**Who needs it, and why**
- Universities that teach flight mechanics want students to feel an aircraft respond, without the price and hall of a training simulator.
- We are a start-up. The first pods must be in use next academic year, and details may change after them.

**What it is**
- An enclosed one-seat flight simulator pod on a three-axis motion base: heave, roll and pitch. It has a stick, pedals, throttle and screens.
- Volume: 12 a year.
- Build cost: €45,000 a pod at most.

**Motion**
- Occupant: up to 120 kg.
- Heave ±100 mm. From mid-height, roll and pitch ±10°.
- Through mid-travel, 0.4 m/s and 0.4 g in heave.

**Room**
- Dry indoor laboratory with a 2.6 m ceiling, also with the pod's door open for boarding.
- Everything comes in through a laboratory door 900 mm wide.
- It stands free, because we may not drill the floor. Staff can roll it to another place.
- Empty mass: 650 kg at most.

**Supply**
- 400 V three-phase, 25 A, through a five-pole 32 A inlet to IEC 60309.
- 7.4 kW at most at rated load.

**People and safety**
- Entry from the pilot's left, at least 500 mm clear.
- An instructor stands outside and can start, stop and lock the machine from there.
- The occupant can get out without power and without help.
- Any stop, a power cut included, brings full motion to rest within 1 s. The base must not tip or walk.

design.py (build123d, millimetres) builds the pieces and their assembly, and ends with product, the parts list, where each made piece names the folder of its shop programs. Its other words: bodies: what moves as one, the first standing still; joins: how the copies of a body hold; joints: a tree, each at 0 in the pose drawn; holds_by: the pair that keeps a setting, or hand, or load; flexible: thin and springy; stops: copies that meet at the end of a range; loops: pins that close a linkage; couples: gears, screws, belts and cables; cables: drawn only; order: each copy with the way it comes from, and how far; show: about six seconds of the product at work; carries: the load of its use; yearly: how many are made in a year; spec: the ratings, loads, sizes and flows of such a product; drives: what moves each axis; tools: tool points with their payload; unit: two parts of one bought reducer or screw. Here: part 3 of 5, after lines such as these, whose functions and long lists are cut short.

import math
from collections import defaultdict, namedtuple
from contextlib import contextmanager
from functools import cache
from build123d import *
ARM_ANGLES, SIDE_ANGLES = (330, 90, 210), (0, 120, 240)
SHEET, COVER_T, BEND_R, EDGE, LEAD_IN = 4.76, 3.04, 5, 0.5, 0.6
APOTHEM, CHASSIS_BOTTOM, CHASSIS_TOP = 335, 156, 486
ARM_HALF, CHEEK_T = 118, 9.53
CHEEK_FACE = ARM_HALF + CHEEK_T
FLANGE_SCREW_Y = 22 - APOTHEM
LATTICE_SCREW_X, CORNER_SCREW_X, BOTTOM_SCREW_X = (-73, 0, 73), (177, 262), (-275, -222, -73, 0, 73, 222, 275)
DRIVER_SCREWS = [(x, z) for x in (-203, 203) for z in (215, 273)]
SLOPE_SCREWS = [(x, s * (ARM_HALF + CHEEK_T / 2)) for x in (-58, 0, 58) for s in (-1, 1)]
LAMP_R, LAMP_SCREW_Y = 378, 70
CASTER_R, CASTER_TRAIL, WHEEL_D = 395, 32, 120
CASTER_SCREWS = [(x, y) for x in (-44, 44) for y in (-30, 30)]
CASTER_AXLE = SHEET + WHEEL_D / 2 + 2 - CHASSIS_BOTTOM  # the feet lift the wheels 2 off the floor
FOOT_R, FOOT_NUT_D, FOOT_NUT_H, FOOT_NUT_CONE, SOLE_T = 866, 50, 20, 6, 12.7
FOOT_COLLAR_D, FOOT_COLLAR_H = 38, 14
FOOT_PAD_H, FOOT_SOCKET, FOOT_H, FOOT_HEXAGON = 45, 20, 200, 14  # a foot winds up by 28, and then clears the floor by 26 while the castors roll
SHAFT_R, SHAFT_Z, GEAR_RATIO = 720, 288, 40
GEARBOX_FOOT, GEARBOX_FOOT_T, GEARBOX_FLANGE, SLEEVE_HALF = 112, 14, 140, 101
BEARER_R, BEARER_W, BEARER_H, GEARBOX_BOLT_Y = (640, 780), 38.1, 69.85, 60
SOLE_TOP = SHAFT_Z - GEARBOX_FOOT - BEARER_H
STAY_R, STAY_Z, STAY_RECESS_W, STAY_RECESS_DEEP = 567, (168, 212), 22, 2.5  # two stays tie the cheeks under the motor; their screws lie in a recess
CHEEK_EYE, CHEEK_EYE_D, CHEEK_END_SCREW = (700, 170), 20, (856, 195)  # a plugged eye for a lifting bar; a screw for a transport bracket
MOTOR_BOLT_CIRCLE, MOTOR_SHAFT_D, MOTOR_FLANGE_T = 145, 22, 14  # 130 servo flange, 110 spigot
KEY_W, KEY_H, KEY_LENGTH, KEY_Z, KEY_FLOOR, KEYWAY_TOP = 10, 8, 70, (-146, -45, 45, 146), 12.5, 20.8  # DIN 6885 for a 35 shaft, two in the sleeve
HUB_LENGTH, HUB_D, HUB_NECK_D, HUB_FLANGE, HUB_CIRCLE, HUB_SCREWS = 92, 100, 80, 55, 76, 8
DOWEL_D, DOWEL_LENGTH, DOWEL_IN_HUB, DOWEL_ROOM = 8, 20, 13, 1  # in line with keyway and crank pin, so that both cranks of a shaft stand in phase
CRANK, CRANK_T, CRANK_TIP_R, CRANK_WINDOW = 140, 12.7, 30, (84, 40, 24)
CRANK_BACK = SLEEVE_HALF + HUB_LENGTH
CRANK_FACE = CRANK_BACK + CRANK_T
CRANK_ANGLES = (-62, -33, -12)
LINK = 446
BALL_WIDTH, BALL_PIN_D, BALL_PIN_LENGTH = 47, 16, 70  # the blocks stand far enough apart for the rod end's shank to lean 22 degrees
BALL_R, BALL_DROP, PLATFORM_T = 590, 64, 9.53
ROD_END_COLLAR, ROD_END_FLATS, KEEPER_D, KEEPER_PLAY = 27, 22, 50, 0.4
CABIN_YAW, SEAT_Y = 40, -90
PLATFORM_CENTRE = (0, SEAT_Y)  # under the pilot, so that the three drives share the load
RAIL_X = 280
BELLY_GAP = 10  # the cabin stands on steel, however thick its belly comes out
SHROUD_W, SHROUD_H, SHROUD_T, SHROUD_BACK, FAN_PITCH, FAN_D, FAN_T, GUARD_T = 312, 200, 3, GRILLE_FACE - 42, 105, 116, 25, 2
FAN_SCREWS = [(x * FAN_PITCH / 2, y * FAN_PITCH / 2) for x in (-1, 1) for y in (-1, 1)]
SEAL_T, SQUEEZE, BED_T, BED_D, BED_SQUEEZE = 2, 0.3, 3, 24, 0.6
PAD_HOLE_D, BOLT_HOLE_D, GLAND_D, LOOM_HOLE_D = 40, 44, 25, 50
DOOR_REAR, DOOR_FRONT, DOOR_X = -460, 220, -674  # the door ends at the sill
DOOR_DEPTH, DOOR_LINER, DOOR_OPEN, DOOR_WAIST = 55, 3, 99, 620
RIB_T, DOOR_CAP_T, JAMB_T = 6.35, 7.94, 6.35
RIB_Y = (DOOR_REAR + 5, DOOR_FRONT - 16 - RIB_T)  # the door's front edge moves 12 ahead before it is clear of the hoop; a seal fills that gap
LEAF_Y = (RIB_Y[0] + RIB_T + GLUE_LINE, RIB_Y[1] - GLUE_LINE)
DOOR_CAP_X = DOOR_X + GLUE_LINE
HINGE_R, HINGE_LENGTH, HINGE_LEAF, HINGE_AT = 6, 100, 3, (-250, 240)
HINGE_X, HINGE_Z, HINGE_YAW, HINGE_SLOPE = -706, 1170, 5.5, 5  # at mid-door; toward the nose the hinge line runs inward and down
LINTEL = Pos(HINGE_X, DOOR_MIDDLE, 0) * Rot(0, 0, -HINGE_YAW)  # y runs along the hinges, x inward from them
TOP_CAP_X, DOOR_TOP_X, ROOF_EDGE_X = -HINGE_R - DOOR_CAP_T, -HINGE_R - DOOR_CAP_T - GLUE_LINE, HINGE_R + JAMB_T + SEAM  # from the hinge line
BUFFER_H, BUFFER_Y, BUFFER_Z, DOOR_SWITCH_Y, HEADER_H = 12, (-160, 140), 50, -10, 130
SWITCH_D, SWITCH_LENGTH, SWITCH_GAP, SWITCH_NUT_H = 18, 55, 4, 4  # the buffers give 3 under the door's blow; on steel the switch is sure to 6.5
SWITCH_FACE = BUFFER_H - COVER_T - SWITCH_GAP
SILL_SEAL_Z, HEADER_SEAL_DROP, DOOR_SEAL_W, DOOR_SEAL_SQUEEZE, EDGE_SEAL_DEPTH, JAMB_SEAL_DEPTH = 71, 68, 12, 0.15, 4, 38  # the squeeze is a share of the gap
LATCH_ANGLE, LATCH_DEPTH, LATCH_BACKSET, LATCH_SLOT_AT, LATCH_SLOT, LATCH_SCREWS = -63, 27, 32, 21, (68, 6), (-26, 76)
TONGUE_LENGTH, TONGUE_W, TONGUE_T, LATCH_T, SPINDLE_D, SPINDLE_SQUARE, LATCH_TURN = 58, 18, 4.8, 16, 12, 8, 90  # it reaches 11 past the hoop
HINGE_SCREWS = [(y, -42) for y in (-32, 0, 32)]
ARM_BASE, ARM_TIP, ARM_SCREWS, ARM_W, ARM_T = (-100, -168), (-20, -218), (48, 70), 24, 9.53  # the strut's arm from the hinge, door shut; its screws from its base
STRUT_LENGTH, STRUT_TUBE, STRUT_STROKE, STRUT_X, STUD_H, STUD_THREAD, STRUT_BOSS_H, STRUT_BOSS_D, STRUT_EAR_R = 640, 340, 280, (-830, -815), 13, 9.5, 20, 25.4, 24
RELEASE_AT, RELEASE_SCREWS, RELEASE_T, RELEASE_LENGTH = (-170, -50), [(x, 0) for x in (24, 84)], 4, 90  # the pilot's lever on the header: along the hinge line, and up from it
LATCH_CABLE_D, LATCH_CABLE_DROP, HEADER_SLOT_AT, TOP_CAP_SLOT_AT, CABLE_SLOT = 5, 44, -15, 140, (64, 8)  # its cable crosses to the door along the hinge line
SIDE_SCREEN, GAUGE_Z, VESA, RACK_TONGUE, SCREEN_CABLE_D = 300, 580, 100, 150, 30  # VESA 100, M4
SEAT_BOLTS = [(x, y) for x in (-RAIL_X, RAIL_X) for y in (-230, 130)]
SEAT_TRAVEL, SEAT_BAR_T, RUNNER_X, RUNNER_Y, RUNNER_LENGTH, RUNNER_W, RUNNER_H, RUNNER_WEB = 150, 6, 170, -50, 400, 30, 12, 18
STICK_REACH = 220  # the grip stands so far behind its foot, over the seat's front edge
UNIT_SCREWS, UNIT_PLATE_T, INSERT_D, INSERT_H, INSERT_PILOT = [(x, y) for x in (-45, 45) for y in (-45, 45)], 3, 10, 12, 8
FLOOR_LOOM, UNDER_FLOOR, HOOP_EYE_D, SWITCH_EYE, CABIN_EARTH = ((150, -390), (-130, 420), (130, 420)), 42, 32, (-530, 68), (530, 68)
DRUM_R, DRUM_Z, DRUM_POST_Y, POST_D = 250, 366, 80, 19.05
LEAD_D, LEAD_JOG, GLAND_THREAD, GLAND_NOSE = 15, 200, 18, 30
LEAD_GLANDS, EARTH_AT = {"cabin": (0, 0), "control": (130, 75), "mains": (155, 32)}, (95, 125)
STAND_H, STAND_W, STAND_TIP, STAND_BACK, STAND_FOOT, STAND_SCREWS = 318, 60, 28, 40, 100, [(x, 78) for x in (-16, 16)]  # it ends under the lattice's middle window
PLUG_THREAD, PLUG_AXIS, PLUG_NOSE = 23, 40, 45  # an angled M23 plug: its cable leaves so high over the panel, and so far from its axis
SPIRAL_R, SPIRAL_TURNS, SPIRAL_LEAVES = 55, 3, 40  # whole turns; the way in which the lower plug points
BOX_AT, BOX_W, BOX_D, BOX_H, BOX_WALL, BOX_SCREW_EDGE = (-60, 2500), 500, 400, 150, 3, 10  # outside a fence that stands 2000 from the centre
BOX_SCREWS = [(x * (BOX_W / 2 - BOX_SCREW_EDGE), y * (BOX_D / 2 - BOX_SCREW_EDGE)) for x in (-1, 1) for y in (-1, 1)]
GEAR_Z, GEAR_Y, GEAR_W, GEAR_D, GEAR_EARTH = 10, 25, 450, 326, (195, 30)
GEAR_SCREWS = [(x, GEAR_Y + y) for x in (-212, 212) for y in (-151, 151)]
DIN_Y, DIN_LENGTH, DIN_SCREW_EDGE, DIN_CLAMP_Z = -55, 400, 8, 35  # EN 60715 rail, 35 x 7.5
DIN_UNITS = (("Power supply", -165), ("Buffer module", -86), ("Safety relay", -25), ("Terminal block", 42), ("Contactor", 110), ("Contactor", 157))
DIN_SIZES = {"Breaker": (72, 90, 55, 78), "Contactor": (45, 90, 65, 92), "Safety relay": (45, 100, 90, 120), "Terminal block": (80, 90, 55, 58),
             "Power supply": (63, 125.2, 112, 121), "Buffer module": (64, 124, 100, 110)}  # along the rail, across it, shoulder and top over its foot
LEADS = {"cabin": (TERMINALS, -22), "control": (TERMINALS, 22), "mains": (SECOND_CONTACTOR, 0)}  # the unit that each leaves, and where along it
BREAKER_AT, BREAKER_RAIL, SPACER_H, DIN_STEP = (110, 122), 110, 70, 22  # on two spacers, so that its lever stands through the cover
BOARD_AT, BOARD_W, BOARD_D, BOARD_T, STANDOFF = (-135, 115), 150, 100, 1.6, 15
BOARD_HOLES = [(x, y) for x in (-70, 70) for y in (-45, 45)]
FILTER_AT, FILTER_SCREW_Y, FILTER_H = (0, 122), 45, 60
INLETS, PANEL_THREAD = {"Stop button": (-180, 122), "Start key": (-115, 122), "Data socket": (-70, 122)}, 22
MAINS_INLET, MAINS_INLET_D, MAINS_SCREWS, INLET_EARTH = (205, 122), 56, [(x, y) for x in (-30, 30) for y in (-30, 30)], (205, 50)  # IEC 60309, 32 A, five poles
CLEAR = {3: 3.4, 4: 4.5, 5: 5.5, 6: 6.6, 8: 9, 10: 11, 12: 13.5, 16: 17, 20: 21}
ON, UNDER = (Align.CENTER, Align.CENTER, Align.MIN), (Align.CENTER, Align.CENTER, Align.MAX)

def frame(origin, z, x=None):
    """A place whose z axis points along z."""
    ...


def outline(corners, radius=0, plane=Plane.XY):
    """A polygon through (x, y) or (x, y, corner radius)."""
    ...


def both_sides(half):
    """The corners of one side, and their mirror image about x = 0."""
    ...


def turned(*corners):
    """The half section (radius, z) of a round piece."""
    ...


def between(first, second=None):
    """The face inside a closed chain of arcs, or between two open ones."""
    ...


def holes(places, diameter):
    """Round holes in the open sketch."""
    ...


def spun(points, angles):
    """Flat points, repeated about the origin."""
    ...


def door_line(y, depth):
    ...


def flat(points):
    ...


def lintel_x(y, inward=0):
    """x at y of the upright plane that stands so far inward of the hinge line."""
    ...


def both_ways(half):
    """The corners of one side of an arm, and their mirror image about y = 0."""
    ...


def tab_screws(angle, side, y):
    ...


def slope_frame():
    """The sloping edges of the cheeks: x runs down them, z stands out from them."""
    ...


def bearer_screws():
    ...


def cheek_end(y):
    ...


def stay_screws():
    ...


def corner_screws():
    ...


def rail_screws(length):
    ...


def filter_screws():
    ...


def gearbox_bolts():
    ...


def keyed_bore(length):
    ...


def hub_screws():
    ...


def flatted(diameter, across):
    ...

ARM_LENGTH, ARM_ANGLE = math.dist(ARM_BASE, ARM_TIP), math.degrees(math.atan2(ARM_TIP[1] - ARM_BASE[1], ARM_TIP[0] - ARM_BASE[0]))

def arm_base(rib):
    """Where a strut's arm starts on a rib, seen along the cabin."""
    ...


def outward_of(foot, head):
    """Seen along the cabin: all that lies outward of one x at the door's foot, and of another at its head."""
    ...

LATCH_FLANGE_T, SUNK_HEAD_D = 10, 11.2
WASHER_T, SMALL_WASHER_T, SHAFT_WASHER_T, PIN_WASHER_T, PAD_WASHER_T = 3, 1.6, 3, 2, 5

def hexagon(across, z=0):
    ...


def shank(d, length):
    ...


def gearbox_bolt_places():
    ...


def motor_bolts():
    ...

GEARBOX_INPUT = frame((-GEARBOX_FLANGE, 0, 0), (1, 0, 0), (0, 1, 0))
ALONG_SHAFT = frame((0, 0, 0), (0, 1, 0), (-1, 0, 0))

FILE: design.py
def make_gearbox_case():
    """About the output shaft, which lies along y; the motor's flange faces -x."""
    profile = [(-108, -GEARBOX_FOOT, 0), (108, -GEARBOX_FOOT, 0), (108, 86, 12), (-40, 86, 60), (-108, 66, 10)]
    with BuildPart() as case:
        extrude(outline(profile, plane=Plane.XZ), amount=75, both=True)
        with BuildSketch(Plane.XZ.offset(75), Plane.XZ.offset(-75)), Locations((8, 0)):  # sunken sides between the ribs
            RectangleRounded(150, 128, 22)
        extrude(amount=9, both=True, mode=Mode.SUBTRACT)
        with BuildSketch(Plane.XZ.offset(66), Plane.XZ.offset(-66)), PolarLocations(78, 4, 45):  # ribs from each boss to the corners
            Rectangle(56, 14)
        extrude(amount=6, both=True)
        with BuildSketch(Plane.XY.offset(70)), Locations(*[(94, y) for y in (-56, 56)]):  # pads that stand up at the outer corners
            Rectangle(28, 38)
        extrude(amount=24)
        with BuildSketch(Plane.YZ.offset(108)), Locations((0, -8)):  # the outer face: a sunken panel between two ribs, and a pad at each corner
            RectangleRounded(72, 220, 8)
        extrude(amount=-11, mode=Mode.SUBTRACT)
        with BuildSketch(Plane.YZ.offset(108)), Locations((0, -8)):
            RectangleRounded(170, 84, 8)
        extrude(amount=-5, mode=Mode.SUBTRACT)
        with Locations(frame((108 - 11, 0, -62), (1, 0, 0))):  # drain plug
            Cylinder(11, 3, align=ON)
            Cylinder(4, 3, align=ON, mode=Mode.SUBTRACT)
        with BuildSketch(Plane.YZ.offset(108)), Locations(*[(y, z) for y in (-56, 56) for z in (-84, 58)]):
            Circle(5)
        extrude(amount=-14, mode=Mode.SUBTRACT)
        with Locations((70, 0, 86)):  # oil plug
            Hole(9, 4)
        add(ALONG_SHAFT * revolve(turned(*both_ways([(0, 100), (50, 100), (58, 94)])), mode=Mode.PRIVATE))
        with Locations(GEARBOX_INPUT):
            Box(130, 130, 16, align=ON)
            Cylinder(58, 40, align=ON)
            Cylinder(55.02, 4, align=ON, mode=Mode.SUBTRACT)
            Cylinder(31, 70, align=ON, mode=Mode.SUBTRACT)
            with Locations(*motor_bolts()):
                Hole(8 / 2, 16)
        add(ALONG_SHAFT * revolve(turned(*both_ways([(0, 101), (36, 101), (36, 83), (45, 83), (45, 38), (80, 38)])), mode=Mode.PRIVATE), mode=Mode.SUBTRACT)
        for x, y in gearbox_bolt_places():
            with Locations((x, y, GEARBOX_FOOT_T - GEARBOX_FOOT)):
                Hole(CLEAR[10] / 2, GEARBOX_FOOT_T)
                with Locations((0, math.copysign(6, y), 0)):
                    Box(46, 44, 32, align=ON, mode=Mode.SUBTRACT)
    return case.part


def make_output_sleeve():
    """With its bevel wheel; the teeth and the first stages are left out"""
    with BuildPart() as sleeve:
        revolve(turned((0, -SLEEVE_HALF), (27.48, -SLEEVE_HALF), (27.48, -59.95), (32, -59.95), (32, 18), (55, 18), (55, 10), (75, 13.5), (75, 32), (32, 32), (32, 59.95),
                       (27.48, 59.95), (27.48, SLEEVE_HALF), (0, SLEEVE_HALF)))
        add(Pos(0, 0, -SLEEVE_HALF) * keyed_bore(2 * SLEEVE_HALF), mode=Mode.SUBTRACT)
    return sleeve.part


def motor_key():
    with BuildPart() as key:
        with Locations((MOTOR_SHAFT_D / 2, 0, 28)):
            Box(5, 6, 40)
    return key.part


def make_input_pinion():
    """z = 0 at the motor's flange."""
    with BuildPart() as pinion:
        revolve(turned((0, 52), (MOTOR_SHAFT_D / 2, 52), (MOTOR_SHAFT_D / 2, 8), (21, 8), (21, 15.95), (17.48, 15.95), (17.48, 40.05), (21, 40.05), (21, 58), (13, 58), (13, 65), (9.5, 85), (0, 85)))
        add(motor_key(), mode=Mode.SUBTRACT)
    return pinion.part


MOTOR_SOCKET_X = 80
MOTOR_SOCKETS = {"power": (29, -160, 14), "brake": (1, -190, 9), "encoder": (-28, -200, 11)}  # height, mouth, radius; they face the rear


def make_motor_housing():
    """The shaft points along z from the flange"""
    room = [(0, 4), (13.5, 4), (13.5, -8), (26, -8), (26, -23), (20, -23), (20, -30), (60, -30), (60, -150), (18, -150), (18, -153), (23.5, -153), (23.5, -167), (18, -167), (18, -170),
            (48, -170), (48, -210), (8, -210), (8, -216), (45, -216), (45, -251), (0, -251)]
    with BuildPart() as housing:
        with BuildSketch():
            RectangleRounded(130, 130, 10)
            holes(motor_bolts(), CLEAR[8])
        extrude(amount=-MOTOR_FLANGE_T)
        Cylinder(55, 3.5, align=ON)
        with BuildSketch(Plane.XY.offset(-MOTOR_FLANGE_T)):
            RegularPolygon(64, 8, major_radius=False, rotation=22.5)
        extrude(amount=MOTOR_FLANGE_T - 215)
        Cylinder(52, 255, align=UNDER)
        for y, z, r in MOTOR_SOCKETS.values():
            with Locations((MOTOR_SOCKET_X, y, z)):
                Cylinder(r, 45, align=ON)
                with Locations((-15, 0, 32)):
                    Box(40, 1.4 * r, 22)
        revolve(turned(*room), mode=Mode.SUBTRACT)
    return housing.part


def make_motor_stator():
    with BuildPart() as stator:
        revolve(turned((36, -45), (39, -45), (39, -32, 5), (56, -32, 5), (56, -45), (60, -45), (60, -135), (56, -135), (56, -148, 5), (39, -148, 5), (39, -135), (36, -135)))
    return stator.part


def make_motor_rotor():
    r = MOTOR_SHAFT_D / 2
    with BuildPart() as rotor:
        revolve(turned((0, 50), (r - 1, 50), (r, 49), (r, 4), (12.48, 4), (12.48, -23.05), (15, -23.05), (15, -45), (35.3, -45), (35.3, -135), (13, -135), (13, -152.95), (9.98, -152.95),
                       (9.98, -205), (4.5, -205), (4.5, -234), (0, -234)))
        add(motor_key())
    return rotor.part


def make_foot_pad():
    with BuildPart() as pad:
        revolve(turned((0, 0), (33, 0), (35, 2), (35, 10), (32, 12), (35, 14), (35, 26), (31, 31), (20, 33), (20, FOOT_PAD_H - 3), (17, FOOT_PAD_H), (10, FOOT_PAD_H), (10, FOOT_SOCKET), (0, FOOT_SOCKET)))
    return pad.part


def make_foot_stem():
    """Threaded right down to the pad; the spanner takes it at its top."""
    with BuildPart() as stem:
        revolve(turned((0, FOOT_SOCKET), (10, FOOT_SOCKET), (10, FOOT_H - FOOT_HEXAGON - 1.5), (8.5, FOOT_H - FOOT_HEXAGON), (0, FOOT_H - FOOT_HEXAGON)))
        extrude(hexagon(FOOT_HEXAGON, FOOT_H), amount=-FOOT_HEXAGON)
    return stem.part


def make_caster_fork():
    """z = 0 on its plate; the wheel trails along y."""
    leg = [(-34, -20), (36, -20), (CASTER_TRAIL + 22, CASTER_AXLE - 14, 12), (CASTER_TRAIL - 14, CASTER_AXLE - 14, 14)]
    with BuildPart() as fork:
        with BuildSketch():
            RectangleRounded(112, 84, 8)
            holes(CASTER_SCREWS, CLEAR[8])
        extrude(amount=-4)
        Cylinder(36, 25, align=UNDER)
        for s in (-1, 1):
            extrude(outline(leg, plane=Plane.YZ.offset(s * 25)), amount=2, both=True)
        with Locations(frame((0, CASTER_TRAIL, CASTER_AXLE), (1, 0, 0))):
            Cylinder(6, 68)
            with Locations((0, 0, -30), (0, 0, 30)):
                Cylinder(10, 6)
    return fork.part


def make_caster_wheel():
    with BuildPart() as wheel:
        revolve(turned(*both_ways([(6, 23), (15, 23), (17, 8), (44, 8), (46, 21), (51, 21)])))
        with PolarLocations(30, 5):
            Box(32, 5, 36)
    return wheel.part


def make_caster_tyre():
    with BuildPart() as tyre:
        revolve(turned(*both_ways([(51, 21), (WHEEL_D / 2, 21, 4)])))
    return tyre.part

def make_plug(hole, wall):
    """Buttons into a hole; z = 0 under its head."""
    r = hole / 2
    with BuildPart() as plug:
        revolve(turned((0, -wall - 3), (r - 1, -wall - 3), (r + 1, -wall), (r, -wall), (r, 0), (r + 3, 0), (r + 3, 2, 1.5), (4, 2), (4, -4), (0, -4)))
    return plug.part


def make_lamp_holder():
    with BuildPart() as holder:
        with BuildSketch():
            RectangleRounded(46, 196, 12)
        extrude(amount=22, taper=6)
        with Locations(*[(0, s * LAMP_SCREW_Y, 0) for s in (-1, 1)]):
            Hole(5 / 2, 15)
    return holder.part


def make_lamp_lens():
    with BuildPart() as lens:
        with BuildSketch(Plane.XY.offset(22)):
            RectangleRounded(34, 180, 8)
        extrude(amount=6, taper=25)
        with BuildSketch(Plane.YZ), Locations((0, 28)), GridLocations(10, 0, 17, 1):  # flutes that spread the light
            RegularPolygon(2.5, 4)
        extrude(amount=20, both=True, mode=Mode.SUBTRACT)
    return lens.part


DRIVER_Z = sum(z for _, z in DRIVER_SCREWS) / 4
DRIVER_PLUGS = {"encoder": -105, "brake": -75, "power": -45, "resistor": -15, "earth": 15, "lamp": 45, "control in": 75, "control out": 105, "mains in": 135, "mains out": 165}
DRIVER_PLUG_Y, DRIVER_PLUG_TOP = 48, 72


def make_servo_driver():
    """Its back on y = 0; a finned case with a row of touch-proof plugs on top"""
    with BuildPart() as driver:
        Box(430, 12, 124, align=(Align.CENTER, Align.MIN, Align.CENTER))
        Box(360, 66, 124, align=(Align.CENTER, Align.MIN, Align.CENTER))
        with BuildSketch(), Locations((0, 23)), GridLocations(20, 0, 17, 1):
            Rectangle(14, 22)
        extrude(amount=62, both=True, mode=Mode.SUBTRACT)
        with Locations(*[(x, DRIVER_PLUG_Y, DRIVER_PLUG_TOP) for x in DRIVER_PLUGS.values()]):
            Box(26, 16, 12, align=UNDER)
        with Locations(Plane.XZ), Locations(*[(x, z - DRIVER_Z) for x, z in DRIVER_SCREWS]):
            Hole(6 / 2, 12)
    return driver.part


def make_braking_resistor():
    """A finned drum on two M8 studs, with its shut terminal box underneath; the earth terminal in there is part of the case."""
    with BuildPart() as drum:
        with BuildSketch():
            Circle(82)
            with PolarLocations(87, 48):
                Rectangle(16, 5)
        extrude(amount=104)
        revolve(turned((0, 0), (92, 0), (92, 6), (78, 6), (78, 112, 6), (0, 112)))
        with Locations(*[(0, s * DRUM_POST_Y, 0) for s in (-1, 1)]):
            Cylinder(8 / 2, 12, align=UNDER)
        with Locations((-45, 0, 0)):
            Box(30, 36, 16, align=UNDER)
    return drum.part


def make_mounting_rail(length):
    with BuildPart() as rail:
        extrude(outline(both_sides([(13.5, 0), (13.5, 6.5), (17.5, 6.5), (17.5, 7.5), (12.5, 7.5), (12.5, 1)]), plane=Plane.YZ), amount=length / 2, both=True)
        with Locations(*rail_screws(length)):
            Hole(CLEAR[5] / 2, 2)
    return rail.part


def make_rail_unit(name):
    """A case that clips over the rail's lips; wires enter both its ends, and are clamped from its shoulders."""
    width, across, shoulder, height = DIN_SIZES[name]
    end, nose = across / 2, across / 2 - DIN_STEP
    with BuildPart() as unit:
        half = [(17.5, 7.5), (17.5, 6.5), (17, 6.5), (17.5, 4), (end, 4), (end, shoulder), (nose, shoulder), (nose, height)]
        extrude(outline(both_sides(half), plane=Plane.YZ), amount=width / 2, both=True)
    return unit.part


def make_mains_filter():
    with BuildPart() as case:
        with BuildSketch():
            RectangleRounded(100, 2 * FILTER_SCREW_Y + 14, 5)
            holes([(0, s * FILTER_SCREW_Y) for s in (-1, 1)], CLEAR[5])
        extrude(amount=2)
        Box(100, 72, FILTER_H, align=ON)
    return case.part


def make_earth_terminal():
    with BuildPart() as lug:
        Cylinder(6, 1, align=ON)
        Box(10, 5, 1, align=(Align.MIN, Align.CENTER, Align.MIN))
        with Locations((15, 0, 0)):
            Box(10.5, 5, 5, align=ON)
        Hole(6.4 / 2)
    return lug.part


def make_cabin_socket():
    """z = 0 on the outside of its wall; the plug's ring screws onto its collar."""
    with BuildPart() as socket:
        revolve(turned((0, -GLAND_THREAD), (GLAND_D / 2, -GLAND_THREAD), (GLAND_D / 2, 4), (PLUG_THREAD / 2, 4), (PLUG_THREAD / 2, 16), (0, 16)))
        extrude(hexagon(30), amount=4)
    return socket.part


def make_spiral_plug():
    """On its socket's axis; the cable leaves along x."""
    with BuildPart() as plug:
        revolve(turned((PLUG_THREAD / 2, 6), (14, 6), (14, 24), (13, 25), (13, PLUG_AXIS + 13, 6), (0, PLUG_AXIS + 13), (0, 16), (PLUG_THREAD / 2, 16)))
        with Locations(frame((0, 0, PLUG_AXIS), (1, 0, 0))):
            Cylinder(11, PLUG_NOSE, align=ON)
    return plug.part


def box_glands():
    """Outside the control box's near wall, in line with the terminal that each lead leaves."""
    return {lead: frame((DIN_UNITS[unit][1] + shift, -BOX_D / 2, GEAR_Z + COVER_T + DIN_CLAMP_Z), (0, -1, 0)) for lead, (unit, shift) in LEADS.items()}


def make_control_box():
    """Open at the top, with a tapped post in each corner and four bosses for the gear plate."""
    with BuildPart() as box:
        with BuildSketch():
            RectangleRounded(BOX_W, BOX_D, 10)
        extrude(amount=BOX_H)
        with BuildSketch(Plane.XY.offset(BOX_WALL)):
            RectangleRounded(BOX_W - 2 * BOX_WALL, BOX_D - 2 * BOX_WALL, 10 - BOX_WALL)
            holes(BOX_SCREWS, 17)
        extrude(amount=BOX_H, mode=Mode.SUBTRACT)
        with Locations(*[(x, y, GEAR_Z) for x, y in GEAR_SCREWS]):
            Cylinder(7, GEAR_Z, align=UNDER)
            Hole(5 / 2, GEAR_Z - BOX_WALL)
        with Locations(*[(x, y, BOX_H) for x, y in BOX_SCREWS]):
            Hole(5 / 2, 16)
        with Locations(*box_glands().values()):
            Hole(GLAND_D / 2 + 0.25, BOX_WALL)
    return box.part


MAINS_FLANGE_T = 5


def make_mains_inlet():
    """z = 0 on the panel; five pins stand in its shroud."""
    with BuildPart() as inlet:
        with BuildSketch():
            RectangleRounded(75, 75, 6)
            holes(MAINS_SCREWS, CLEAR[5])
        extrude(amount=MAINS_FLANGE_T)
        revolve(turned((0, -PANEL_DEPTH), (MAINS_INLET_D / 2, -PANEL_DEPTH), (MAINS_INLET_D / 2, 0), (31.5, 0), (31.5, 50), (29, 50), (29, MAINS_FLANGE_T), (0, MAINS_FLANGE_T)))
        with PolarLocations(15, 5):
            Cylinder(3, 45, align=ON)
    return inlet.part


PANEL_DEPTH = 40


def make_panel_unit(*front):
    """A plug or switch for a 22 mm hole: its front as (radius, height) from the panel out."""
    with BuildPart() as unit:
        revolve(turned((0, -PANEL_DEPTH), (10, -PANEL_DEPTH), (10, -12), (PANEL_THREAD / 2, -12), (PANEL_THREAD / 2, 0), *front))
    return unit.part


ROD_END_BALL, ROD_END_NECK, ROD_END_EYE, ROD_END_W, ROD_END_THREAD = 35, 20, 46, 16, 28  # a high-misalignment rod end, size 16


def make_rod_end_ball():
    """With a slim spacer sleeve on each side."""
    with BuildPart() as ball:
        Sphere(ROD_END_BALL / 2, rotation=(90, 0, 0))
        Cylinder(ROD_END_NECK / 2, BALL_WIDTH, rotation=(90, 0, 0))
        Cylinder(BALL_PIN_D / 2, BALL_WIDTH, rotation=(90, 0, 0), mode=Mode.SUBTRACT)
    return ball.part


def rod_end_collar():
    with BuildSketch(Plane.XY.offset(BALL_DROP)) as collar:
        add(flatted(ROD_END_COLLAR, ROD_END_FLATS))
    return collar.sketch


def make_rod_end_eye():
    with BuildPart() as eye:
        Cylinder(ROD_END_EYE / 2, ROD_END_W, rotation=(90, 0, 0))
        revolve(turned((0, 19), (7.5, 19), (ROD_END_FLATS / 2 - 0.1, 28), (ROD_END_FLATS / 2 - 0.1, BALL_DROP - 8), (0, BALL_DROP - 8)))
        extrude(rod_end_collar(), amount=-10)
        Sphere(ROD_END_BALL / 2 + 0.03, rotation=(90, 0, 0), mode=Mode.SUBTRACT)
        with Locations((0, 0, BALL_DROP)):
            Hole(16 / 2, ROD_END_THREAD)
    return eye.part


# ================================================================ Bought units of the cabin
def hinge_leaf(side, knuckles):
    """The pin lies along y; the leaf hangs down, with its back at x = side * HINGE_R."""
    pitch = HINGE_LENGTH / 5
    with BuildPart() as leaf:
        with Locations((side * (HINGE_R - HINGE_LEAF / 2), 0, -HINGE_R - 0.5)):
            Box(HINGE_LEAF, HINGE_LENGTH, 48, align=UNDER)
        with Locations(*[(0, k * pitch, 0) for k in knuckles]):
            Cylinder(HINGE_R - 0.3, pitch - 0.2, rotation=(90, 0, 0))
            with Locations((side * (HINGE_R - HINGE_LEAF / 2), 0, -1)):
                Box(HINGE_LEAF, pitch - 0.2, HINGE_R, align=UNDER)
        with Locations(Plane.YZ), Locations(*HINGE_SCREWS):
            Hole(CLEAR[5] / 2, 2 * HINGE_R)
    return leaf.part


def make_frame_leaf():
    with BuildPart() as leaf:
        add(hinge_leaf(1, (-2, 0, 2)))
        Cylinder(3, HINGE_LENGTH - 1, rotation=(90, 0, 0))
    return leaf.part


def make_door_leaf():
    with BuildPart() as leaf:
        add(hinge_leaf(-1, (-1, 1)))
        Cylinder(3.04, HINGE_LENGTH, rotation=(90, 0, 0), mode=Mode.SUBTRACT)
    return leaf.part


def ball_socket(way):
    """For a 10 mm ball at the origin: open toward x, with its neck along way * z."""
    with BuildPart() as socket:
        Sphere(8.5, rotation=(0, 90, 0))
        Cylinder(6, 20, align=ON if way > 0 else UNDER)
        Sphere(5.03, rotation=(0, 90, 0), mode=Mode.SUBTRACT)
        revolve(outline([(0, 0), (2, 4.4), (9, 11), (9, 0)]), Axis.X, mode=Mode.SUBTRACT)
    return socket.part


PISTON_H = 14


def make_strut_tube():
    guide = STRUT_TUBE - 20
    with BuildPart() as tube:
        add(ball_socket(1))
        revolve(turned((0, 18), (7, 18), (9, 21), (9, STRUT_TUBE - 1), (8, STRUT_TUBE), (4.03, STRUT_TUBE), (4.03, guide), (7.8, guide), (7.8, guide - PISTON_H - STRUT_STROKE), (0, guide - PISTON_H - STRUT_STROKE)))
    return tube.part


def make_strut_rod():
    guide = STRUT_TUBE - 20 - STRUT_LENGTH
    with BuildPart() as rod:
        add(ball_socket(-1))
        revolve(turned((0, -18), (4, -18), (4, guide), (7.77, guide), (7.77, guide - PISTON_H), (0, guide - PISTON_H)))
    return rod.part


def make_ball_stud():
    """A 10 mm ball on an M8 stud; z = 0 under its hexagon."""
    with BuildPart() as stud:
        revolve(shank(8, STUD_THREAD))
        extrude(hexagon(12), amount=3.5)
        Cylinder(2.7, STUD_H, align=ON)
        with Locations((0, 0, STUD_H)):
            Sphere(5)
    return stud.part


def make_door_buffer():
    with BuildPart() as buffer:
        revolve(turned((0, -6), (3, -6), (3, 0), (10, 0), (10, BUFFER_H, 2), (0, BUFFER_H)))
    return buffer.part


def make_door_switch():
    """z = 0 on the sill; a flush type, which the steel round its barrel doesn't damp. It stands back behind the buffers."""
    with BuildPart() as switch:
        with Locations((0, 0, SWITCH_FACE)):
            Cylinder(SWITCH_D / 2, SWITCH_LENGTH, align=UNDER)
    return switch.part


def curved_seal(rib, y, gap, depth):
    """A hollow profile along the rear (0) or front (1) edge of the door, from y ahead across the gap; drawn solid at its free height"""
    with BuildPart() as seal:
        with BuildSketch(Plane.XZ.offset(-y)):
            add(between(*[flat(door_line(LEAF_Y[rib], depth + more)) for more in (0, DOOR_SEAL_W)]))
            add(outward_of(DOOR_CAP_X, lintel_x(RIB_Y[rib], TOP_CAP_X)), mode=Mode.INTERSECT)
        extrude(amount=-gap * (1 + DOOR_SEAL_SQUEEZE))
    return seal.part


def make_edge_seal():
    """On the front rib: it keeps light and fingers out of the gap"""
    return curved_seal(1, RIB_Y[1] + RIB_T, DOOR_FRONT - RIB_Y[1] - RIB_T, EDGE_SEAL_DEPTH)


def make_jamb_seal():
    """On the rear hoop, inward of the latch's slot"""
    return curved_seal(0, DOOR_REAR, RIB_Y[0] - DOOR_REAR, JAMB_SEAL_DEPTH)


def make_straight_seal():
    """On sill and header; the same kind of profile."""
    with BuildPart() as seal:
        Box(RIB_Y[1] + RIB_T - RIB_Y[0], DOOR_SEAL_W, BUFFER_H * (1 + DOOR_SEAL_SQUEEZE), align=ON)
    return seal.part


LATCH_CABLE_AT, LATCH_CABLE_X = 82, -13


def make_latch_case():
    """The tongue swings from one wall of its pocket to the other; the pilot's cable comes down its back to the tongue's hub."""
    half, (first, last) = TONGUE_W / 2, LATCH_SCREWS
    with BuildPart() as case:
        extrude(outline([(-half - 5, -half - 5, 8), (LATCH_BACKSET, -half - 5), (LATCH_BACKSET, TONGUE_LENGTH + 6), (-half - 5, TONGUE_LENGTH + 6, 8)]), amount=LATCH_T / 2, both=True)
        with Locations((LATCH_BACKSET - LATCH_FLANGE_T / 2, (first + last) / 2, 0)):
            Box(LATCH_FLANGE_T, last - first + LATCH_T, LATCH_T)
        with Locations(frame((LATCH_CABLE_X, LATCH_CABLE_AT, 0), (0, 1, 0))):
            Cylinder(5, LATCH_CABLE_AT + 4, align=UNDER)
            Hole(LATCH_CABLE_D / 2, LATCH_CABLE_AT)
        extrude(outline([(-half, -half), (LATCH_BACKSET, -half), (LATCH_BACKSET, TONGUE_LENGTH + 2), (-half, TONGUE_LENGTH + 2)]), amount=TONGUE_T / 2 + 0.1, both=True, mode=Mode.SUBTRACT)
        Hole(7.05)
        with Locations(*[frame((LATCH_BACKSET, y, 0), (1, 0, 0)) for y in LATCH_SCREWS]):
            Hole(5 / 2, LATCH_FLANGE_T)
    return case.part


def make_latch_tongue():
    """Drawn open, along y; its leading edge is bevelled to draw the door in."""
    half = TONGUE_W / 2
    with BuildPart() as tongue:
        Cylinder(half, TONGUE_T)
        section = [(-half, -TONGUE_T / 2), (half, -TONGUE_T / 2), (half, -0.5), (half - 8, TONGUE_T / 2), (-half, TONGUE_T / 2)]
        extrude(outline(section, plane=Plane.XZ), amount=-TONGUE_LENGTH)
        Cylinder(7, LATCH_T + 1)
        Box(SPINDLE_SQUARE + 0.1, SPINDLE_SQUARE + 0.1, LATCH_T + 1, mode=Mode.SUBTRACT)
    return tongue.part


LATCH_HUB, OUTER_LEVER_Z = (LATCH_T + 1) / 2, 36
SPINDLE_END, SPINDLE_WASHER_T = 0.5 - LATCH_HUB, 1.2


def make_outer_lever():
    """A low lever with its square spindle, tapped M5 at the end."""
    with BuildPart() as lever:
        with BuildSketch(Plane.XY.offset(OUTER_LEVER_Z)):
            Circle(14)
            SlotCenterPoint((0, 25), (0, 50), 16)
        extrude(amount=9)
        fillet(lever.faces().sort_by()[-1].edges(), 3)
        with Locations((0, 0, LATCH_HUB)):
            Cylinder(SPINDLE_D / 2, OUTER_LEVER_Z - LATCH_HUB, align=ON)
            Box(SPINDLE_SQUARE, SPINDLE_SQUARE, LATCH_HUB - SPINDLE_END, align=UNDER)
        with Locations(frame((0, 0, SPINDLE_END), (0, 0, -1))):
            Hole(5 / 2, 16)
    return lever.part


RELEASE_CABLE_AT, RELEASE_CABLE_Z = 72, 13


def make_release_case():
    """z = 0 on the header. Two pegs end the lever's swing; the cable leaves along x"""
    with BuildPart() as case:
        with BuildSketch():
            with Locations((33, -3)):
                RectangleRounded(120, 46, 6)
            holes(RELEASE_SCREWS, CLEAR[5])
        extrude(amount=RELEASE_T)
        revolve(turned((0, 0), (4, 0), (4, 15.1), (7, 15.1), (7, 17), (0, 17)))
        with Locations((-18, 12), (12, -18)):
            Cylinder(4, 15, align=ON)
        with Locations((RELEASE_CABLE_AT, 0, 0)):
            Box(38, 30, RELEASE_CABLE_Z + 7, align=(Align.MAX, Align.CENTER, Align.MIN))
        with Locations(frame((RELEASE_CABLE_AT, 0, RELEASE_CABLE_Z), (1, 0, 0))):
            Hole(LATCH_CABLE_D / 2, 38)
    return case.part


def make_release_lever():
    """Drawn open, pointing aft; pulled down, it latches the door."""
    with BuildPart() as lever:
        with BuildSketch(Plane.XY.offset(RELEASE_T + 0.1)):
            Circle(11)
            SlotCenterPoint((-RELEASE_LENGTH / 4, 0), (0, 0), 16)
        extrude(amount=10.9)
        with BuildSketch(Plane.XY.offset(RELEASE_T + 0.1)), Locations((-RELEASE_LENGTH / 2, 0)):
            Circle(7)
        extrude(amount=32)
        with BuildSketch(Plane.XY.offset(30)):
            SlotCenterPoint((-3 * RELEASE_LENGTH / 4, 0), (-RELEASE_LENGTH, 0), 16)
        extrude(amount=10)
        Hole(4.05)
    return lever.part


def make_seat_base():
    """Two tracks on two cross bars; z = 0 on the floor. Their shut ends stop the seat."""
    tracks, length = [(s * RUNNER_X, RUNNER_Y + SEAT_TRAVEL / 2, SEAT_BAR_T) for s in (-1, 1)], RUNNER_LENGTH + SEAT_TRAVEL
    with BuildPart() as base:
        with BuildSketch():
            with Locations(*{(0, y) for _, y in SEAT_BOLTS}):
                Rectangle(2 * RAIL_X + 40, 40)
            holes(SEAT_BOLTS, CLEAR[8])
        extrude(amount=SEAT_BAR_T)
        with Locations(*tracks), Locations((0, 0, -SEAT_BAR_T)):
            Box(RUNNER_W + 6, length + 10, SEAT_BAR_T + RUNNER_H + 3, align=ON)
        with Locations(*tracks):
            Box(RUNNER_W + 0.2, length, RUNNER_H + 0.2, align=ON, mode=Mode.SUBTRACT)
            Box(RUNNER_WEB + 1, length, 2 * RUNNER_H, align=ON, mode=Mode.SUBTRACT)
    return base.part


def make_seat():
    """A bucket seat on two runners, drawn right back; the bar across its front lifts their catches."""
    shell = [(270, 110, 20), (285, 215, 35), (-150, 165, 40), (-330, 740, 80), (-355, 960, 35), (-440, 960, 35), (-425, 720, 60), (-235, 80, 40)]
    bolster = [(250, 115, 20), (255, 265, 40), (-80, 270, 80), (-215, 620, 90), (-380, 735, 20), (-410, 700, 20), (-228, 88, 30)]
    with BuildPart() as seat:
        extrude(outline(shell, plane=Plane.YZ), amount=200, both=True)
        for s in (-1, 1):
            extrude(outline(bolster, plane=Plane.YZ.offset(s * 220)), amount=25, both=True)
            with Locations((s * RUNNER_X, RUNNER_Y, SEAT_BAR_T)):
                Box(RUNNER_W, RUNNER_LENGTH, RUNNER_H, align=ON)
                Box(RUNNER_WEB, RUNNER_LENGTH, 110, align=ON)
        with Locations((0, RUNNER_Y + RUNNER_LENGTH / 2 - 10, 50)):
            Cylinder(6, 2 * RUNNER_X, rotation=(0, 90, 0))
    return seat.part


def floor_plate():
    with BuildPart() as plate:
        with BuildSketch():
            RectangleRounded(110, 110, 8)
            holes(UNIT_SCREWS, CLEAR[5])
        extrude(amount=UNIT_PLATE_T)
    return plate.part


def make_floor_case(wide, high):
    with BuildPart() as case:
        add(floor_plate())
        with BuildSketch():
            RectangleRounded(wide, 66, 8)
        extrude(amount=high)
    return case.part


def make_control_stick():
    """Its swan neck brings the grip to 635 from the shoulder with the seat right back, and to 510 with it right forward."""
    with BuildPart() as stick:
        add(floor_plate())
        Box(66, 100, 150, align=ON)
        revolve(turned((0, 150), (32, 150), (14, 200), (0, 200)))
        with BuildLine(Plane.YZ):
            FilletPolyline((0, 190), (0, 280), (-STICK_REACH, 330), (-STICK_REACH, 400), radius=50)
        with BuildSketch(Plane.XY.offset(190)):
            Circle(12)
        sweep()
        add(Pos(0, -STICK_REACH, 0) * revolve(turned((0, 390), (30, 392), (30, 400), (17, 406), (20, 460, 60), (16, 495), (25, 510), (22, 540, 10), (0, 540)), mode=Mode.PRIVATE))
    return stick.part


def make_rudder_pedals():
    with BuildPart() as pedals:
        add(floor_plate())
        Box(66, 180, 80, align=ON)
        with Locations((0, 0, 55)):
            Cylinder(12, 340, rotation=(0, 90, 0))
        with Locations(*[Pos(s * 130, 0, 55) * Rot(-35, 0, 0) for s in (-1, 1)]):
            Box(90, 16, 190, align=ON)
    return pedals.part


def make_throttle():
    with BuildPart() as throttle:
        add(floor_plate())
        extrude(outline([(-52, 0), (52, 0), (52, 70, 35), (-52, 70, 35)], plane=Plane.YZ), amount=32, both=True)
        with Locations(Pos(0, 0, 40) * Rot(20, 0, 0)):
            Box(6, 18, 100, align=ON)
            with Locations((0, 0, 100)):
                Cylinder(18, 64, rotation=(0, 90, 0))
    return throttle.part


SCREEN_DEPTH = 44


def make_screen(wide, high):
    """z = 0 on its mounting face."""
    with BuildPart() as screen:
        Box(VESA + 24, VESA + 24, 14, align=ON)
        with Locations((0, 0, SCREEN_DEPTH)):
            Box(wide, high, SCREEN_DEPTH - 14, align=UNDER)
            Box(wide - 24, high - 24, 2, align=UNDER, mode=Mode.SUBTRACT)
        with GridLocations(VESA, VESA, 2, 2):
            Hole(4 / 2, 10)
    return screen.part


def make_screen_glass(wide, high):
    with BuildPart() as glass:
        with Locations((0, 0, SCREEN_DEPTH - 2)):
            Box(wide - 27, high - 27, 1.5, align=ON)
    return glass.part


def make_fan():
    with BuildPart() as fan:
        with BuildSketch():
            RectangleRounded(120, 120, 6)
            Circle(FAN_D / 2, mode=Mode.SUBTRACT)
            Circle(22)
            with PolarLocations(40, 7):
                Rectangle(42, 6)
            holes(FAN_SCREWS, CLEAR[4])
        extrude(amount=FAN_T)
    return fan.part


def make_fan_guard():
    with BuildPart() as guard:
        with BuildSketch():
            for radius in range(FAN_D // 2, 10, -8):
                Circle(radius)
                Circle(radius - GUARD_T, mode=Mode.SUBTRACT)
            for angle in (-45, 45):
                Rectangle(FAN_PITCH * math.sqrt(2), GUARD_T, rotation=angle)
            with Locations(*FAN_SCREWS):
                Circle(4.5)
            holes(FAN_SCREWS, CLEAR[4])
        extrude(amount=GUARD_T)
    return guard.part


def make_cleat_bed():
    """Drawn as it is laid on; the wall presses it flat, and it takes up what the forming is off."""
    with BuildPart() as bed:
        Cylinder(BED_D / 2, BED_T + BED_SQUEEZE, align=ON)
    return bed.part


def make_grommet(hole, wall):
    """In a wall that lies on z = 0."""
    bore, groove, lip = hole / 2 - 4, hole / 2, hole / 2 + 2
    with BuildPart() as grommet:
        revolve(turned((bore, -3, 2), (lip, -3, 1), (lip, 0), (groove, 0), (groove, wall), (lip, wall), (lip, wall + 3, 1), (bore, wall + 3, 2)))
    return grommet.part


def make_cable_gland():
    """z = 0 on the outside of its wall, which may be 12 thick."""
    with BuildPart() as gland:
        revolve(turned((0, -GLAND_THREAD), (GLAND_D / 2, -GLAND_THREAD), (GLAND_D / 2, 10), (14.5, 10), (14.5, GLAND_NOSE, 5), (0, GLAND_NOSE)))
        extrude(hexagon(30), amount=6)
        Hole(LEAD_D / 2)
    return gland.part


def make_light_strip():
    with BuildPart() as strip:
        Box(12, 600, 5, align=UNDER)
    return strip.part


ARMS = [Rot(0, 0, a) for a in ARM_ANGLES]
SIDES = [Rot(0, 0, a) for a in SIDE_ANGLES]
CRANKS = [arm * Pos(SHAFT_R, 0, SHAFT_Z) * Rot(0, angle, 0) for arm, angle in zip(ARMS, CRANK_ANGLES)]


def spot(where, *point):
    """A point of a frame, in the product's coordinates."""
    return (where * Pos(*point)).position


def heading(where, *way):
    return spot(where, *way) - where.position


def within(where, *points):
    return [spot(where, *p) for p in points]


def link_frames():
    """The links lean until their rod ends stand as far apart as the platform holds them."""
    def links(leans):
        return [crank * Pos(-CRANK, 0, 0) * Rot(0, lean - angle, 0) for crank, angle, lean in zip(CRANKS, CRANK_ANGLES, leans)]

    leans, side = [0, 0, 0], BALL_R * math.sqrt(3)
    for _ in range(20):
        balls = [spot(link, 0, 0, LINK) for link in links(leans)]
        excess = [(balls[k - 1] - balls[k - 2]).length - side for k in range(3)]
        leans = [lean - math.degrees((sum(excess) - 2 * opposite) / math.sqrt(3) / LINK) for lean, opposite in zip(leans, excess)]
    return links(leans)


LINKS = link_frames()
BALLS = [spot(link, 0, 0, LINK) for link in LINKS]
BALL_PLANE = frame(sum(BALLS, Vector()) / 3, (BALLS[1] - BALLS[0]).cross(BALLS[2] - BALLS[0]), BALLS[0] - BALLS[2])
PLATFORM = BALL_PLANE * Pos(0, 0, BALL_DROP)
CABIN_ON_PLATFORM = Rot(0, 0, CABIN_YAW) * Pos(-PLATFORM_CENTRE[0], -PLATFORM_CENTRE[1], PLATFORM_T + BELLY_GAP)
CABIN = PLATFORM * CABIN_ON_PLATFORM
HINGE = LINTEL * Pos(0, 0, HINGE_Z) * Rot(-HINGE_SLOPE, 0, 0)
DOOR = CABIN * HINGE * Rot(0, DOOR_OPEN, 0) * HINGE.inverse()
INWARD = (1, -1)  # from the rear and the front edge of the doorway, along y


def arm_frame(rib):
    """The middle plane of a strut's arm on the inner side of its rib; z points into the doorway."""
    return Plane.XZ.offset(-RIB_Y[rib] - RIB_T / 2 - INWARD[rib] * (RIB_T + ARM_T) / 2).location * arm_base(rib) * Rot(180 * (INWARD[rib] > 0), 0, 0)


def strut_studs(rib):
    """The seats of a strut's lower and upper ball stud, with the door open."""
    upper = DOOR * arm_frame(rib) * Pos(ARM_LENGTH, 0, ARM_T / 2)
    ball = spot(CABIN.inverse() * upper, 0, 0, STUD_H)
    y = (DOOR_REAR, DOOR_FRONT)[rib] + INWARD[rib] * STRUT_BOSS_H
    drop = math.sqrt(STRUT_LENGTH ** 2 - (ball.X - STRUT_X[rib]) ** 2 - (ball.Y - y - INWARD[rib] * STUD_H) ** 2)
    return CABIN * frame((STRUT_X[rib], y, ball.Z - drop), (0, INWARD[rib], 0)), upper


def strut_frames(rib):
    """The two eyes of a strut: z from the lower to the upper, x toward their studs."""
    studs = strut_studs(rib)
    balls = [spot(stud, 0, 0, STUD_H) for stud in studs]
    along = (balls[1] - balls[0]).normalized()
    toward = heading(studs[0], 0, 0, -1)
    return [frame(ball, along, toward - along * toward.dot(along)) for ball in balls]


# ================================================================ Where each copy lies, in the order of assembly
PLACES, BODIES, JOINS, STEPS = defaultdict(list), defaultdict(list), [], [[]]
UP, DOWN, FLIP = (0, 0, 1), (0, 0, -1), Rot(180, 0, 0)


def rounded(vector):
    return [round(v, 5) for v in vector]


def new_copy(piece, place, body):
    PLACES[piece].append(place)
    BODIES[body].append(f"{piece}-{len(PLACES[piece])}")
    return BODIES[body][-1]


def coming(way, travel, then):
    """From a way; then lists the further moves outward."""
    return {"path": [rounded(Vector(way) * travel), *map(rounded, then)]} if then else {"from": rounded(way), "travel": travel}


def put(piece, places, body, way=UP, travel=40, *, then=()):
    """Copies that come from way, in their own coordinates: one step for each direction."""
    names, by_way = [], defaultdict(list)
    for place in places if isinstance(places, list) else [places]:
        names.append(new_copy(piece, place, body))
        by_way[tuple(rounded(heading(place, *way)))].append(names[-1])
    STEPS[-1] += [{"put": group, **coming(way, travel, then)} for way, group in by_way.items()]
    return names


def lay(piece, places, body, how="poured"):
    """Adhesive, wet tape or a sponge strip, which is laid in where it stays."""
    names = [new_copy(piece, place, body) for place in (places if isinstance(places, list) else [places])]
    STEPS[-1].append({"put": names, "in_place": how})
    return names


def put_unit(parts, way=UP, travel=40, then=()):
    """The parts (piece, place, body) of one bought unit, in one step; way is in the first part's coordinates."""
    names = [new_copy(*part) for part in parts]
    STEPS[-1].append({"put": names, **coming(heading(parts[0][1], *way), travel, then)})
    return names


@contextmanager
def aside(name, where, way=UP, travel=100, then=()):
    """What is put inside this block is built on the bench, and then comes in as one."""
    STEPS.append([])
    yield
    built = STEPS.pop()
    STEPS[-1] += [{"group": name, "steps": built}, {"put": ["@" + name], **coming(heading(where, *way), travel, then)}]


def join(firsts, seconds, how):
    JOINS.extend([a, b, how] for a in firsts for b in seconds)


def at(where, points, z=0, turn=Location()):
    return [where * Pos(x, y, z) * turn for x, y in points]


def copies(piece, shape):
    return [place * shape for place in PLACES[piece]]


BOTTOM = Pos(0, 0, CHASSIS_BOTTOM)
DRIVERS = [side * Pos(0, SHEET - APOTHEM, DRIVER_Z) for side in SIDES]
GEARBOXES = [arm * Pos(SHAFT_R, 0, SHAFT_Z) for arm in ARMS]
MOTORS = [gearbox * GEARBOX_INPUT for gearbox in GEARBOXES]
BOX = Pos(*BOX_AT)
GEAR = BOX * Pos(0, 0, GEAR_Z + COVER_T)
RAIL_PLACES = [GEAR * Pos(x, DIN_Y, 0) for _, x in DIN_UNITS]
BREAKER = GEAR * Pos(*BREAKER_AT, SPACER_H) * Rot(0, 0, 90)
BOARD = GEAR * Pos(*BOARD_AT, STANDOFF - COVER_T)
GEAR_LUG = GEAR * Pos(*GEAR_EARTH) * Rot(0, 0, 180)
INLET_COVER = BOX * Pos(0, 0, BOX_H)
INLET_LUG = INLET_COVER * frame((*INLET_EARTH, 0), DOWN, (-1, 0, 0))
BASE_LUG = BOTTOM * Pos(*EARTH_AT) * Rot(0, 0, 180)
STAND_LUG = BOTTOM * Pos(*STAND_SCREWS[1], SHEET) * Rot(0, 0, 90)
SPIRAL_LEAD = math.degrees(math.atan2(PLUG_NOSE, SPIRAL_R))  # both plugs lie tangent to the coil
LOWER_SOCKET = BOTTOM * Pos(0, 0, STAND_H) * Rot(0, 0, SPIRAL_LEAVES)
UPPER_SOCKET = CABIN * Pos(*PLATFORM_CENTRE) * Rot(0, 0, SPIRAL_LEAVES + 180 - 2 * SPIRAL_LEAD - CABIN_YAW) * FLIP
CABIN_LUG = CABIN * frame((CABIN_EARTH[0], DOOR_REAR, CABIN_EARTH[1]), (0, 1, 0), UP)
CORNERS = ("right", "far", "left")
AHEAD = heading(CABIN, 0, 1, 0)


def fit_earth_stud(lug, wall, screw, body):
    """The coat is masked under head and terminal."""
    put(screw, lug * Pos(0, 0, -wall) * FLIP, body)
    put("Earth terminal", lug, body)
    put("Lock nut M6", lug * Pos(0, 0, 1), body)


def fit_gland(place, wall, body, gland="Cable gland"):
    put(gland, place, body)
    put("Gland nut", place * Pos(0, 0, -wall) * FLIP, body)


def fit_bottom():
    put("Bottom plate", BOTTOM, "base")
    for place in at(BOTTOM, LEAD_GLANDS.values(), -SHEET, FLIP):
        fit_gland(place, SHEET, "base")
    fit_earth_stud(BASE_LUG, SHEET, "Screw M6x16", "base")
    with aside("socket stand", BOTTOM):
        put("Socket stand", BOTTOM, "base")
        fit_gland(LOWER_SOCKET, SHEET, "base", "Cabin socket")
    put("Earth terminal", STAND_LUG, "base")
    put("Screw M6x12", [BOTTOM * Pos(*STAND_SCREWS[0], SHEET), STAND_LUG * Pos(0, 0, 1)], "base")


def fit_gear():
    plate = put("Gear plate", GEAR, "base")
    join(put("Standoff", at(BOARD, BOARD_HOLES, -STANDOFF), "base", DOWN), plate, "press")
    put("Controller board", BOARD, "base")
    put("Screw M3x6", at(BOARD, BOARD_HOLES, BOARD_T), "base")
    fit_earth_stud(GEAR_LUG, COVER_T, "Screw M6x12", "base")
    put("Mains filter", GEAR * Pos(*FILTER_AT), "base")
    put("Screw M5x8", at(GEAR, filter_screws(), 2), "base")
    rail = put("Mounting rail", GEAR * Pos(0, DIN_Y, 0), "base")
    put("Screw M5x8", at(GEAR * Pos(0, DIN_Y, 0), rail_screws(DIN_LENGTH), 1), "base")
    for (name, _), place in zip(DIN_UNITS, RAIL_PLACES):
        join(put(name, place, "base"), rail, "snap")
    put("Hexagon spacer", at(BREAKER, rail_screws(BREAKER_RAIL), -SPACER_H), "base")
    rail = put("Breaker rail", BREAKER, "base")
    put("Screw M5x8", at(BREAKER, rail_screws(BREAKER_RAIL), 1), "base")
    join(put("Breaker", BREAKER, "base"), rail, "snap")


def fit_control_box():
    with aside("control box", BOX):
        put("Control box", BOX, "base")
        for place in box_glands().values():
            fit_gland(BOX * place, BOX_WALL, "base")
        with aside("gear", BOX, travel=BOX_H):
            fit_gear()
        put("Screw M5x8", at(GEAR, GEAR_SCREWS), "base", travel=BOX_H + 20)
        with aside("inlets", BOX, travel=70):
            put("Inlet cover", INLET_COVER, "base")
            for name, place in zip(INLETS, at(INLET_COVER, INLETS.values())):
                put(name, place * Pos(0, 0, COVER_T), "base", travel=50)
                put("Panel nut", place * FLIP, "base", travel=50)
            inlet = INLET_COVER * Pos(*MAINS_INLET, COVER_T)
            put("Mains inlet", inlet, "base", travel=50)
            put("Screw M5x10", at(inlet, MAINS_SCREWS, MAINS_FLANGE_T), "base")
            fit_earth_stud(INLET_LUG, COVER_T, "Screw M6x12", "base")
        put("Screw M5x12", at(INLET_COVER, BOX_SCREWS, COVER_T), "base")

def fit_corner(k):
    arm, gearbox, motor, corner = ARMS[k], GEARBOXES[k], MOTORS[k], CORNERS[k]
    put("Sole", arm * Pos(0, 0, SOLE_TOP), "base")
    put("Bearer", at(arm, [(r, 0) for r in BEARER_R], SOLE_TOP), "base")
    shaft = gearbox * ALONG_SHAFT
    put_unit([("Gearbox case", gearbox, "base"), ("Output sleeve", CRANKS[k] * ALONG_SHAFT, f"{corner} crank"), ("Input pinion", motor, f"{corner} rotor"),
              ("Pinion bearing", motor * Pos(0, 0, 16), "base"), *[("Output bearing", shaft * turn * Pos(0, 0, 60), "base") for turn in (Location(), FLIP)],
              *[("Output seal", shaft * turn * Pos(0, 0, 90), "base") for turn in (Location(), FLIP)]])
    for y in (-GEARBOX_BOLT_Y, GEARBOX_BOLT_Y):
        put("Lock nut M10", at(arm, [(r, y) for r in BEARER_R], SHAFT_Z - GEARBOX_FOOT + GEARBOX_FOOT_T), "base", (0, math.copysign(1, y), 0))
    put("Bolt M10x110", at(arm, gearbox_bolts(), SOLE_TOP - SOLE_T, FLIP), "base", travel=120)
    put_unit([("Motor housing", motor, "base"), ("Motor stator", motor, "base"), ("Motor rotor", motor, f"{corner} rotor"), ("Motor front bearing", motor * Pos(0, 0, -23), "base"),
              ("Motor rear bearing", motor * Pos(0, 0, -167), "base"), ("Motor brake", motor * Pos(0, 0, -210), "base"), ("Motor encoder", motor * Pos(0, 0, -238), "base")], DOWN, 70)
    put("Cap screw M8x25", at(motor, motor_bolts(), -MOTOR_FLANGE_T, FLIP), "base", travel=280)
    for s in (-1, 1):
        if s > 0:
            put("Cheek stay", [arm * frame((r, -ARM_HALF - STAY_RECESS_DEEP, z), (0, 1, 0)) for r, z in stay_screws()], "base", travel=260)
        cheek = put("Cheek", arm * Pos(0, s * (ARM_HALF + CHEEK_T / 2), 0), "base", (0, s, 0))
        put("Black screw M8x25", [arm * frame((r, s * CHEEK_FACE, z), (0, s, 0)) for r, z in bearer_screws()], "base")
        join(put("Cheek plug", arm * frame((CHEEK_EYE[0], s * CHEEK_FACE, CHEEK_EYE[1]), (0, s, 0)), "base"), cheek, "snap")  # rubber, buttoned through the plate
        put("Washer M6", arm * cheek_end(s * (ARM_HALF + CHEEK_T / 2)), "base")
        put("Screw M6x16", arm * cheek_end(s * (ARM_HALF + CHEEK_T / 2)) * Pos(0, 0, SMALL_WASHER_T), "base")
    put("Black screw M8x25", [arm * frame((r, s * (CHEEK_FACE - STAY_RECESS_DEEP), z), (0, s, 0)) for s in (-1, 1) for r, z in stay_screws()], "base")
    foot = arm * Pos(FOOT_R, 0, 0)
    with aside(f"{corner} foot", arm, DOWN, 130):
        put_unit([("Foot pad", foot, "base"), ("Foot stem", foot, "base")])
        put("Foot nut", foot * Pos(0, 0, SOLE_TOP - SOLE_T - FOOT_NUT_H), "base", travel=150)
    put("Foot collar", foot * Pos(0, 0, SOLE_TOP), "base", travel=110)
    put("Nut M20", foot * Pos(0, 0, SOLE_TOP + FOOT_COLLAR_H), "base", travel=110)


def fit_chassis():
    fit_bottom()
    for arm in ARMS:
        caster = arm * Pos(CASTER_R, 0, CHASSIS_BOTTOM - SHEET)
        axle = caster * frame((0, CASTER_TRAIL, CASTER_AXLE), (1, 0, 0))
        put_unit([("Caster fork", caster, "base"), ("Caster wheel", axle, "base"), ("Caster tyre", axle, "base")], DOWN)
        put("Screw M8x20", at(caster, CASTER_SCREWS, -4, FLIP), "base")
        put("Lock nut M8", at(caster, CASTER_SCREWS, SHEET), "base")
    for k, side in enumerate(SIDES):
        with aside(f"side {k + 1}", side):
            put("Side plate", side, "base")
            put("Servo driver", DRIVERS[k], "base", (0, 1, 0))
            put("Screw M6x16", at(side * Plane.XZ.offset(APOTHEM).location, DRIVER_SCREWS), "base")
        put("Cap screw M5x10", at(side, [(x, FLANGE_SCREW_Y) for x in BOTTOM_SCREW_X], CHASSIS_BOTTOM - SHEET, FLIP), "base")
    for k, (arm, corner) in enumerate(zip(ARMS, CORNERS)):
        with aside(f"{corner} corner", arm, (1, 0, 0), 260):
            fit_corner(k)
        put("Screw M8x25", [place for s in (-1, 1) for place in tab_screws(ARM_ANGLES[k], s, CHEEK_FACE)], "base")
        put("Lock nut M8", [place * FLIP for s in (-1, 1) for place in tab_screws(ARM_ANGLES[k], s, ARM_HALF - SHEET)], "base", travel=15)
        posts = [(DRUM_R, s * DRUM_POST_Y) for s in (-1, 1)]
        with aside(f"{corner} resistor", arm, travel=340):
            put("Braking resistor", arm * Pos(DRUM_R, 0, DRUM_Z), "base")
            put("Drum post", at(arm, posts, CHASSIS_BOTTOM), "base", DOWN)
        put("Screw M8x16", at(arm, posts, CHASSIS_BOTTOM - SHEET, FLIP), "base")


def fit_covers():
    top = Pos(0, 0, CHASSIS_TOP)
    put("Lattice cover", top, "base")
    put("Cap screw M5x10", at(top, spun([(x, FLANGE_SCREW_Y) for x in LATTICE_SCREW_X], SIDE_ANGLES), COVER_T), "base")
    for arm, corner in zip(ARMS, CORNERS):
        with aside(f"{corner} lamp", arm):
            put("Corner cover", arm * top, "base")
            lamp = arm * top * Pos(LAMP_R, 0, COVER_T)
            put_unit([("Lamp holder", lamp, "base"), ("Lamp lens", lamp, "base")])
            put("Screw M5x16", at(lamp, [(0, s * LAMP_SCREW_Y) for s in (-1, 1)], -COVER_T, FLIP), "base")
        put("Cap screw M5x10", at(arm * top, corner_screws(), COVER_T), "base")
        slope = arm * slope_frame()
        put("Slope cover", slope, "base")
        put("Cap screw M5x10", at(slope, SLOPE_SCREWS, COVER_T), "base")


def fit_cranks(k):
    body, shaft = f"{CORNERS[k]} crank", CRANKS[k] * ALONG_SHAFT
    with aside(f"{CORNERS[k]} shaft", shaft, travel=320):
        put("Crank shaft", shaft, body)
        put("Key", [shaft * Pos(KEY_FLOOR, 0, z) for z in KEY_Z], body, (1, 0, 0))
    for name, end in (("first", shaft), ("second", shaft * FLIP)):
        hub = put("Hub", end * Pos(0, 0, SLEEVE_HALF), body, travel=110)
        join(put("Crank dowel", end * Pos(HUB_CIRCLE / 2, 0, CRANK_BACK - DOWEL_IN_HUB), body), hub, "press")  # m6 in H7
        face = end * Pos(0, 0, CRANK_FACE)
        with aside(f"{CORNERS[k]} {name} crank", end):
            put("Crank", face * Pos(0, 0, -CRANK_T), body)
            put("Crank pin", face * Pos(CRANK, 0, 0), body, travel=50)
            put("Washer M16", face * Pos(CRANK, 0, -CRANK_T) * FLIP, body)
            put("Lock nut M16", face * Pos(CRANK, 0, -CRANK_T - WASHER_T) * FLIP, body)
        put("Screw M10x30", at(face, hub_screws()), body)
        put("Shaft washer", face, body)
        put("Screw M10x30", face * Pos(0, 0, SHAFT_WASHER_T), body)  # a low head, which the link's leg passes at dead centre
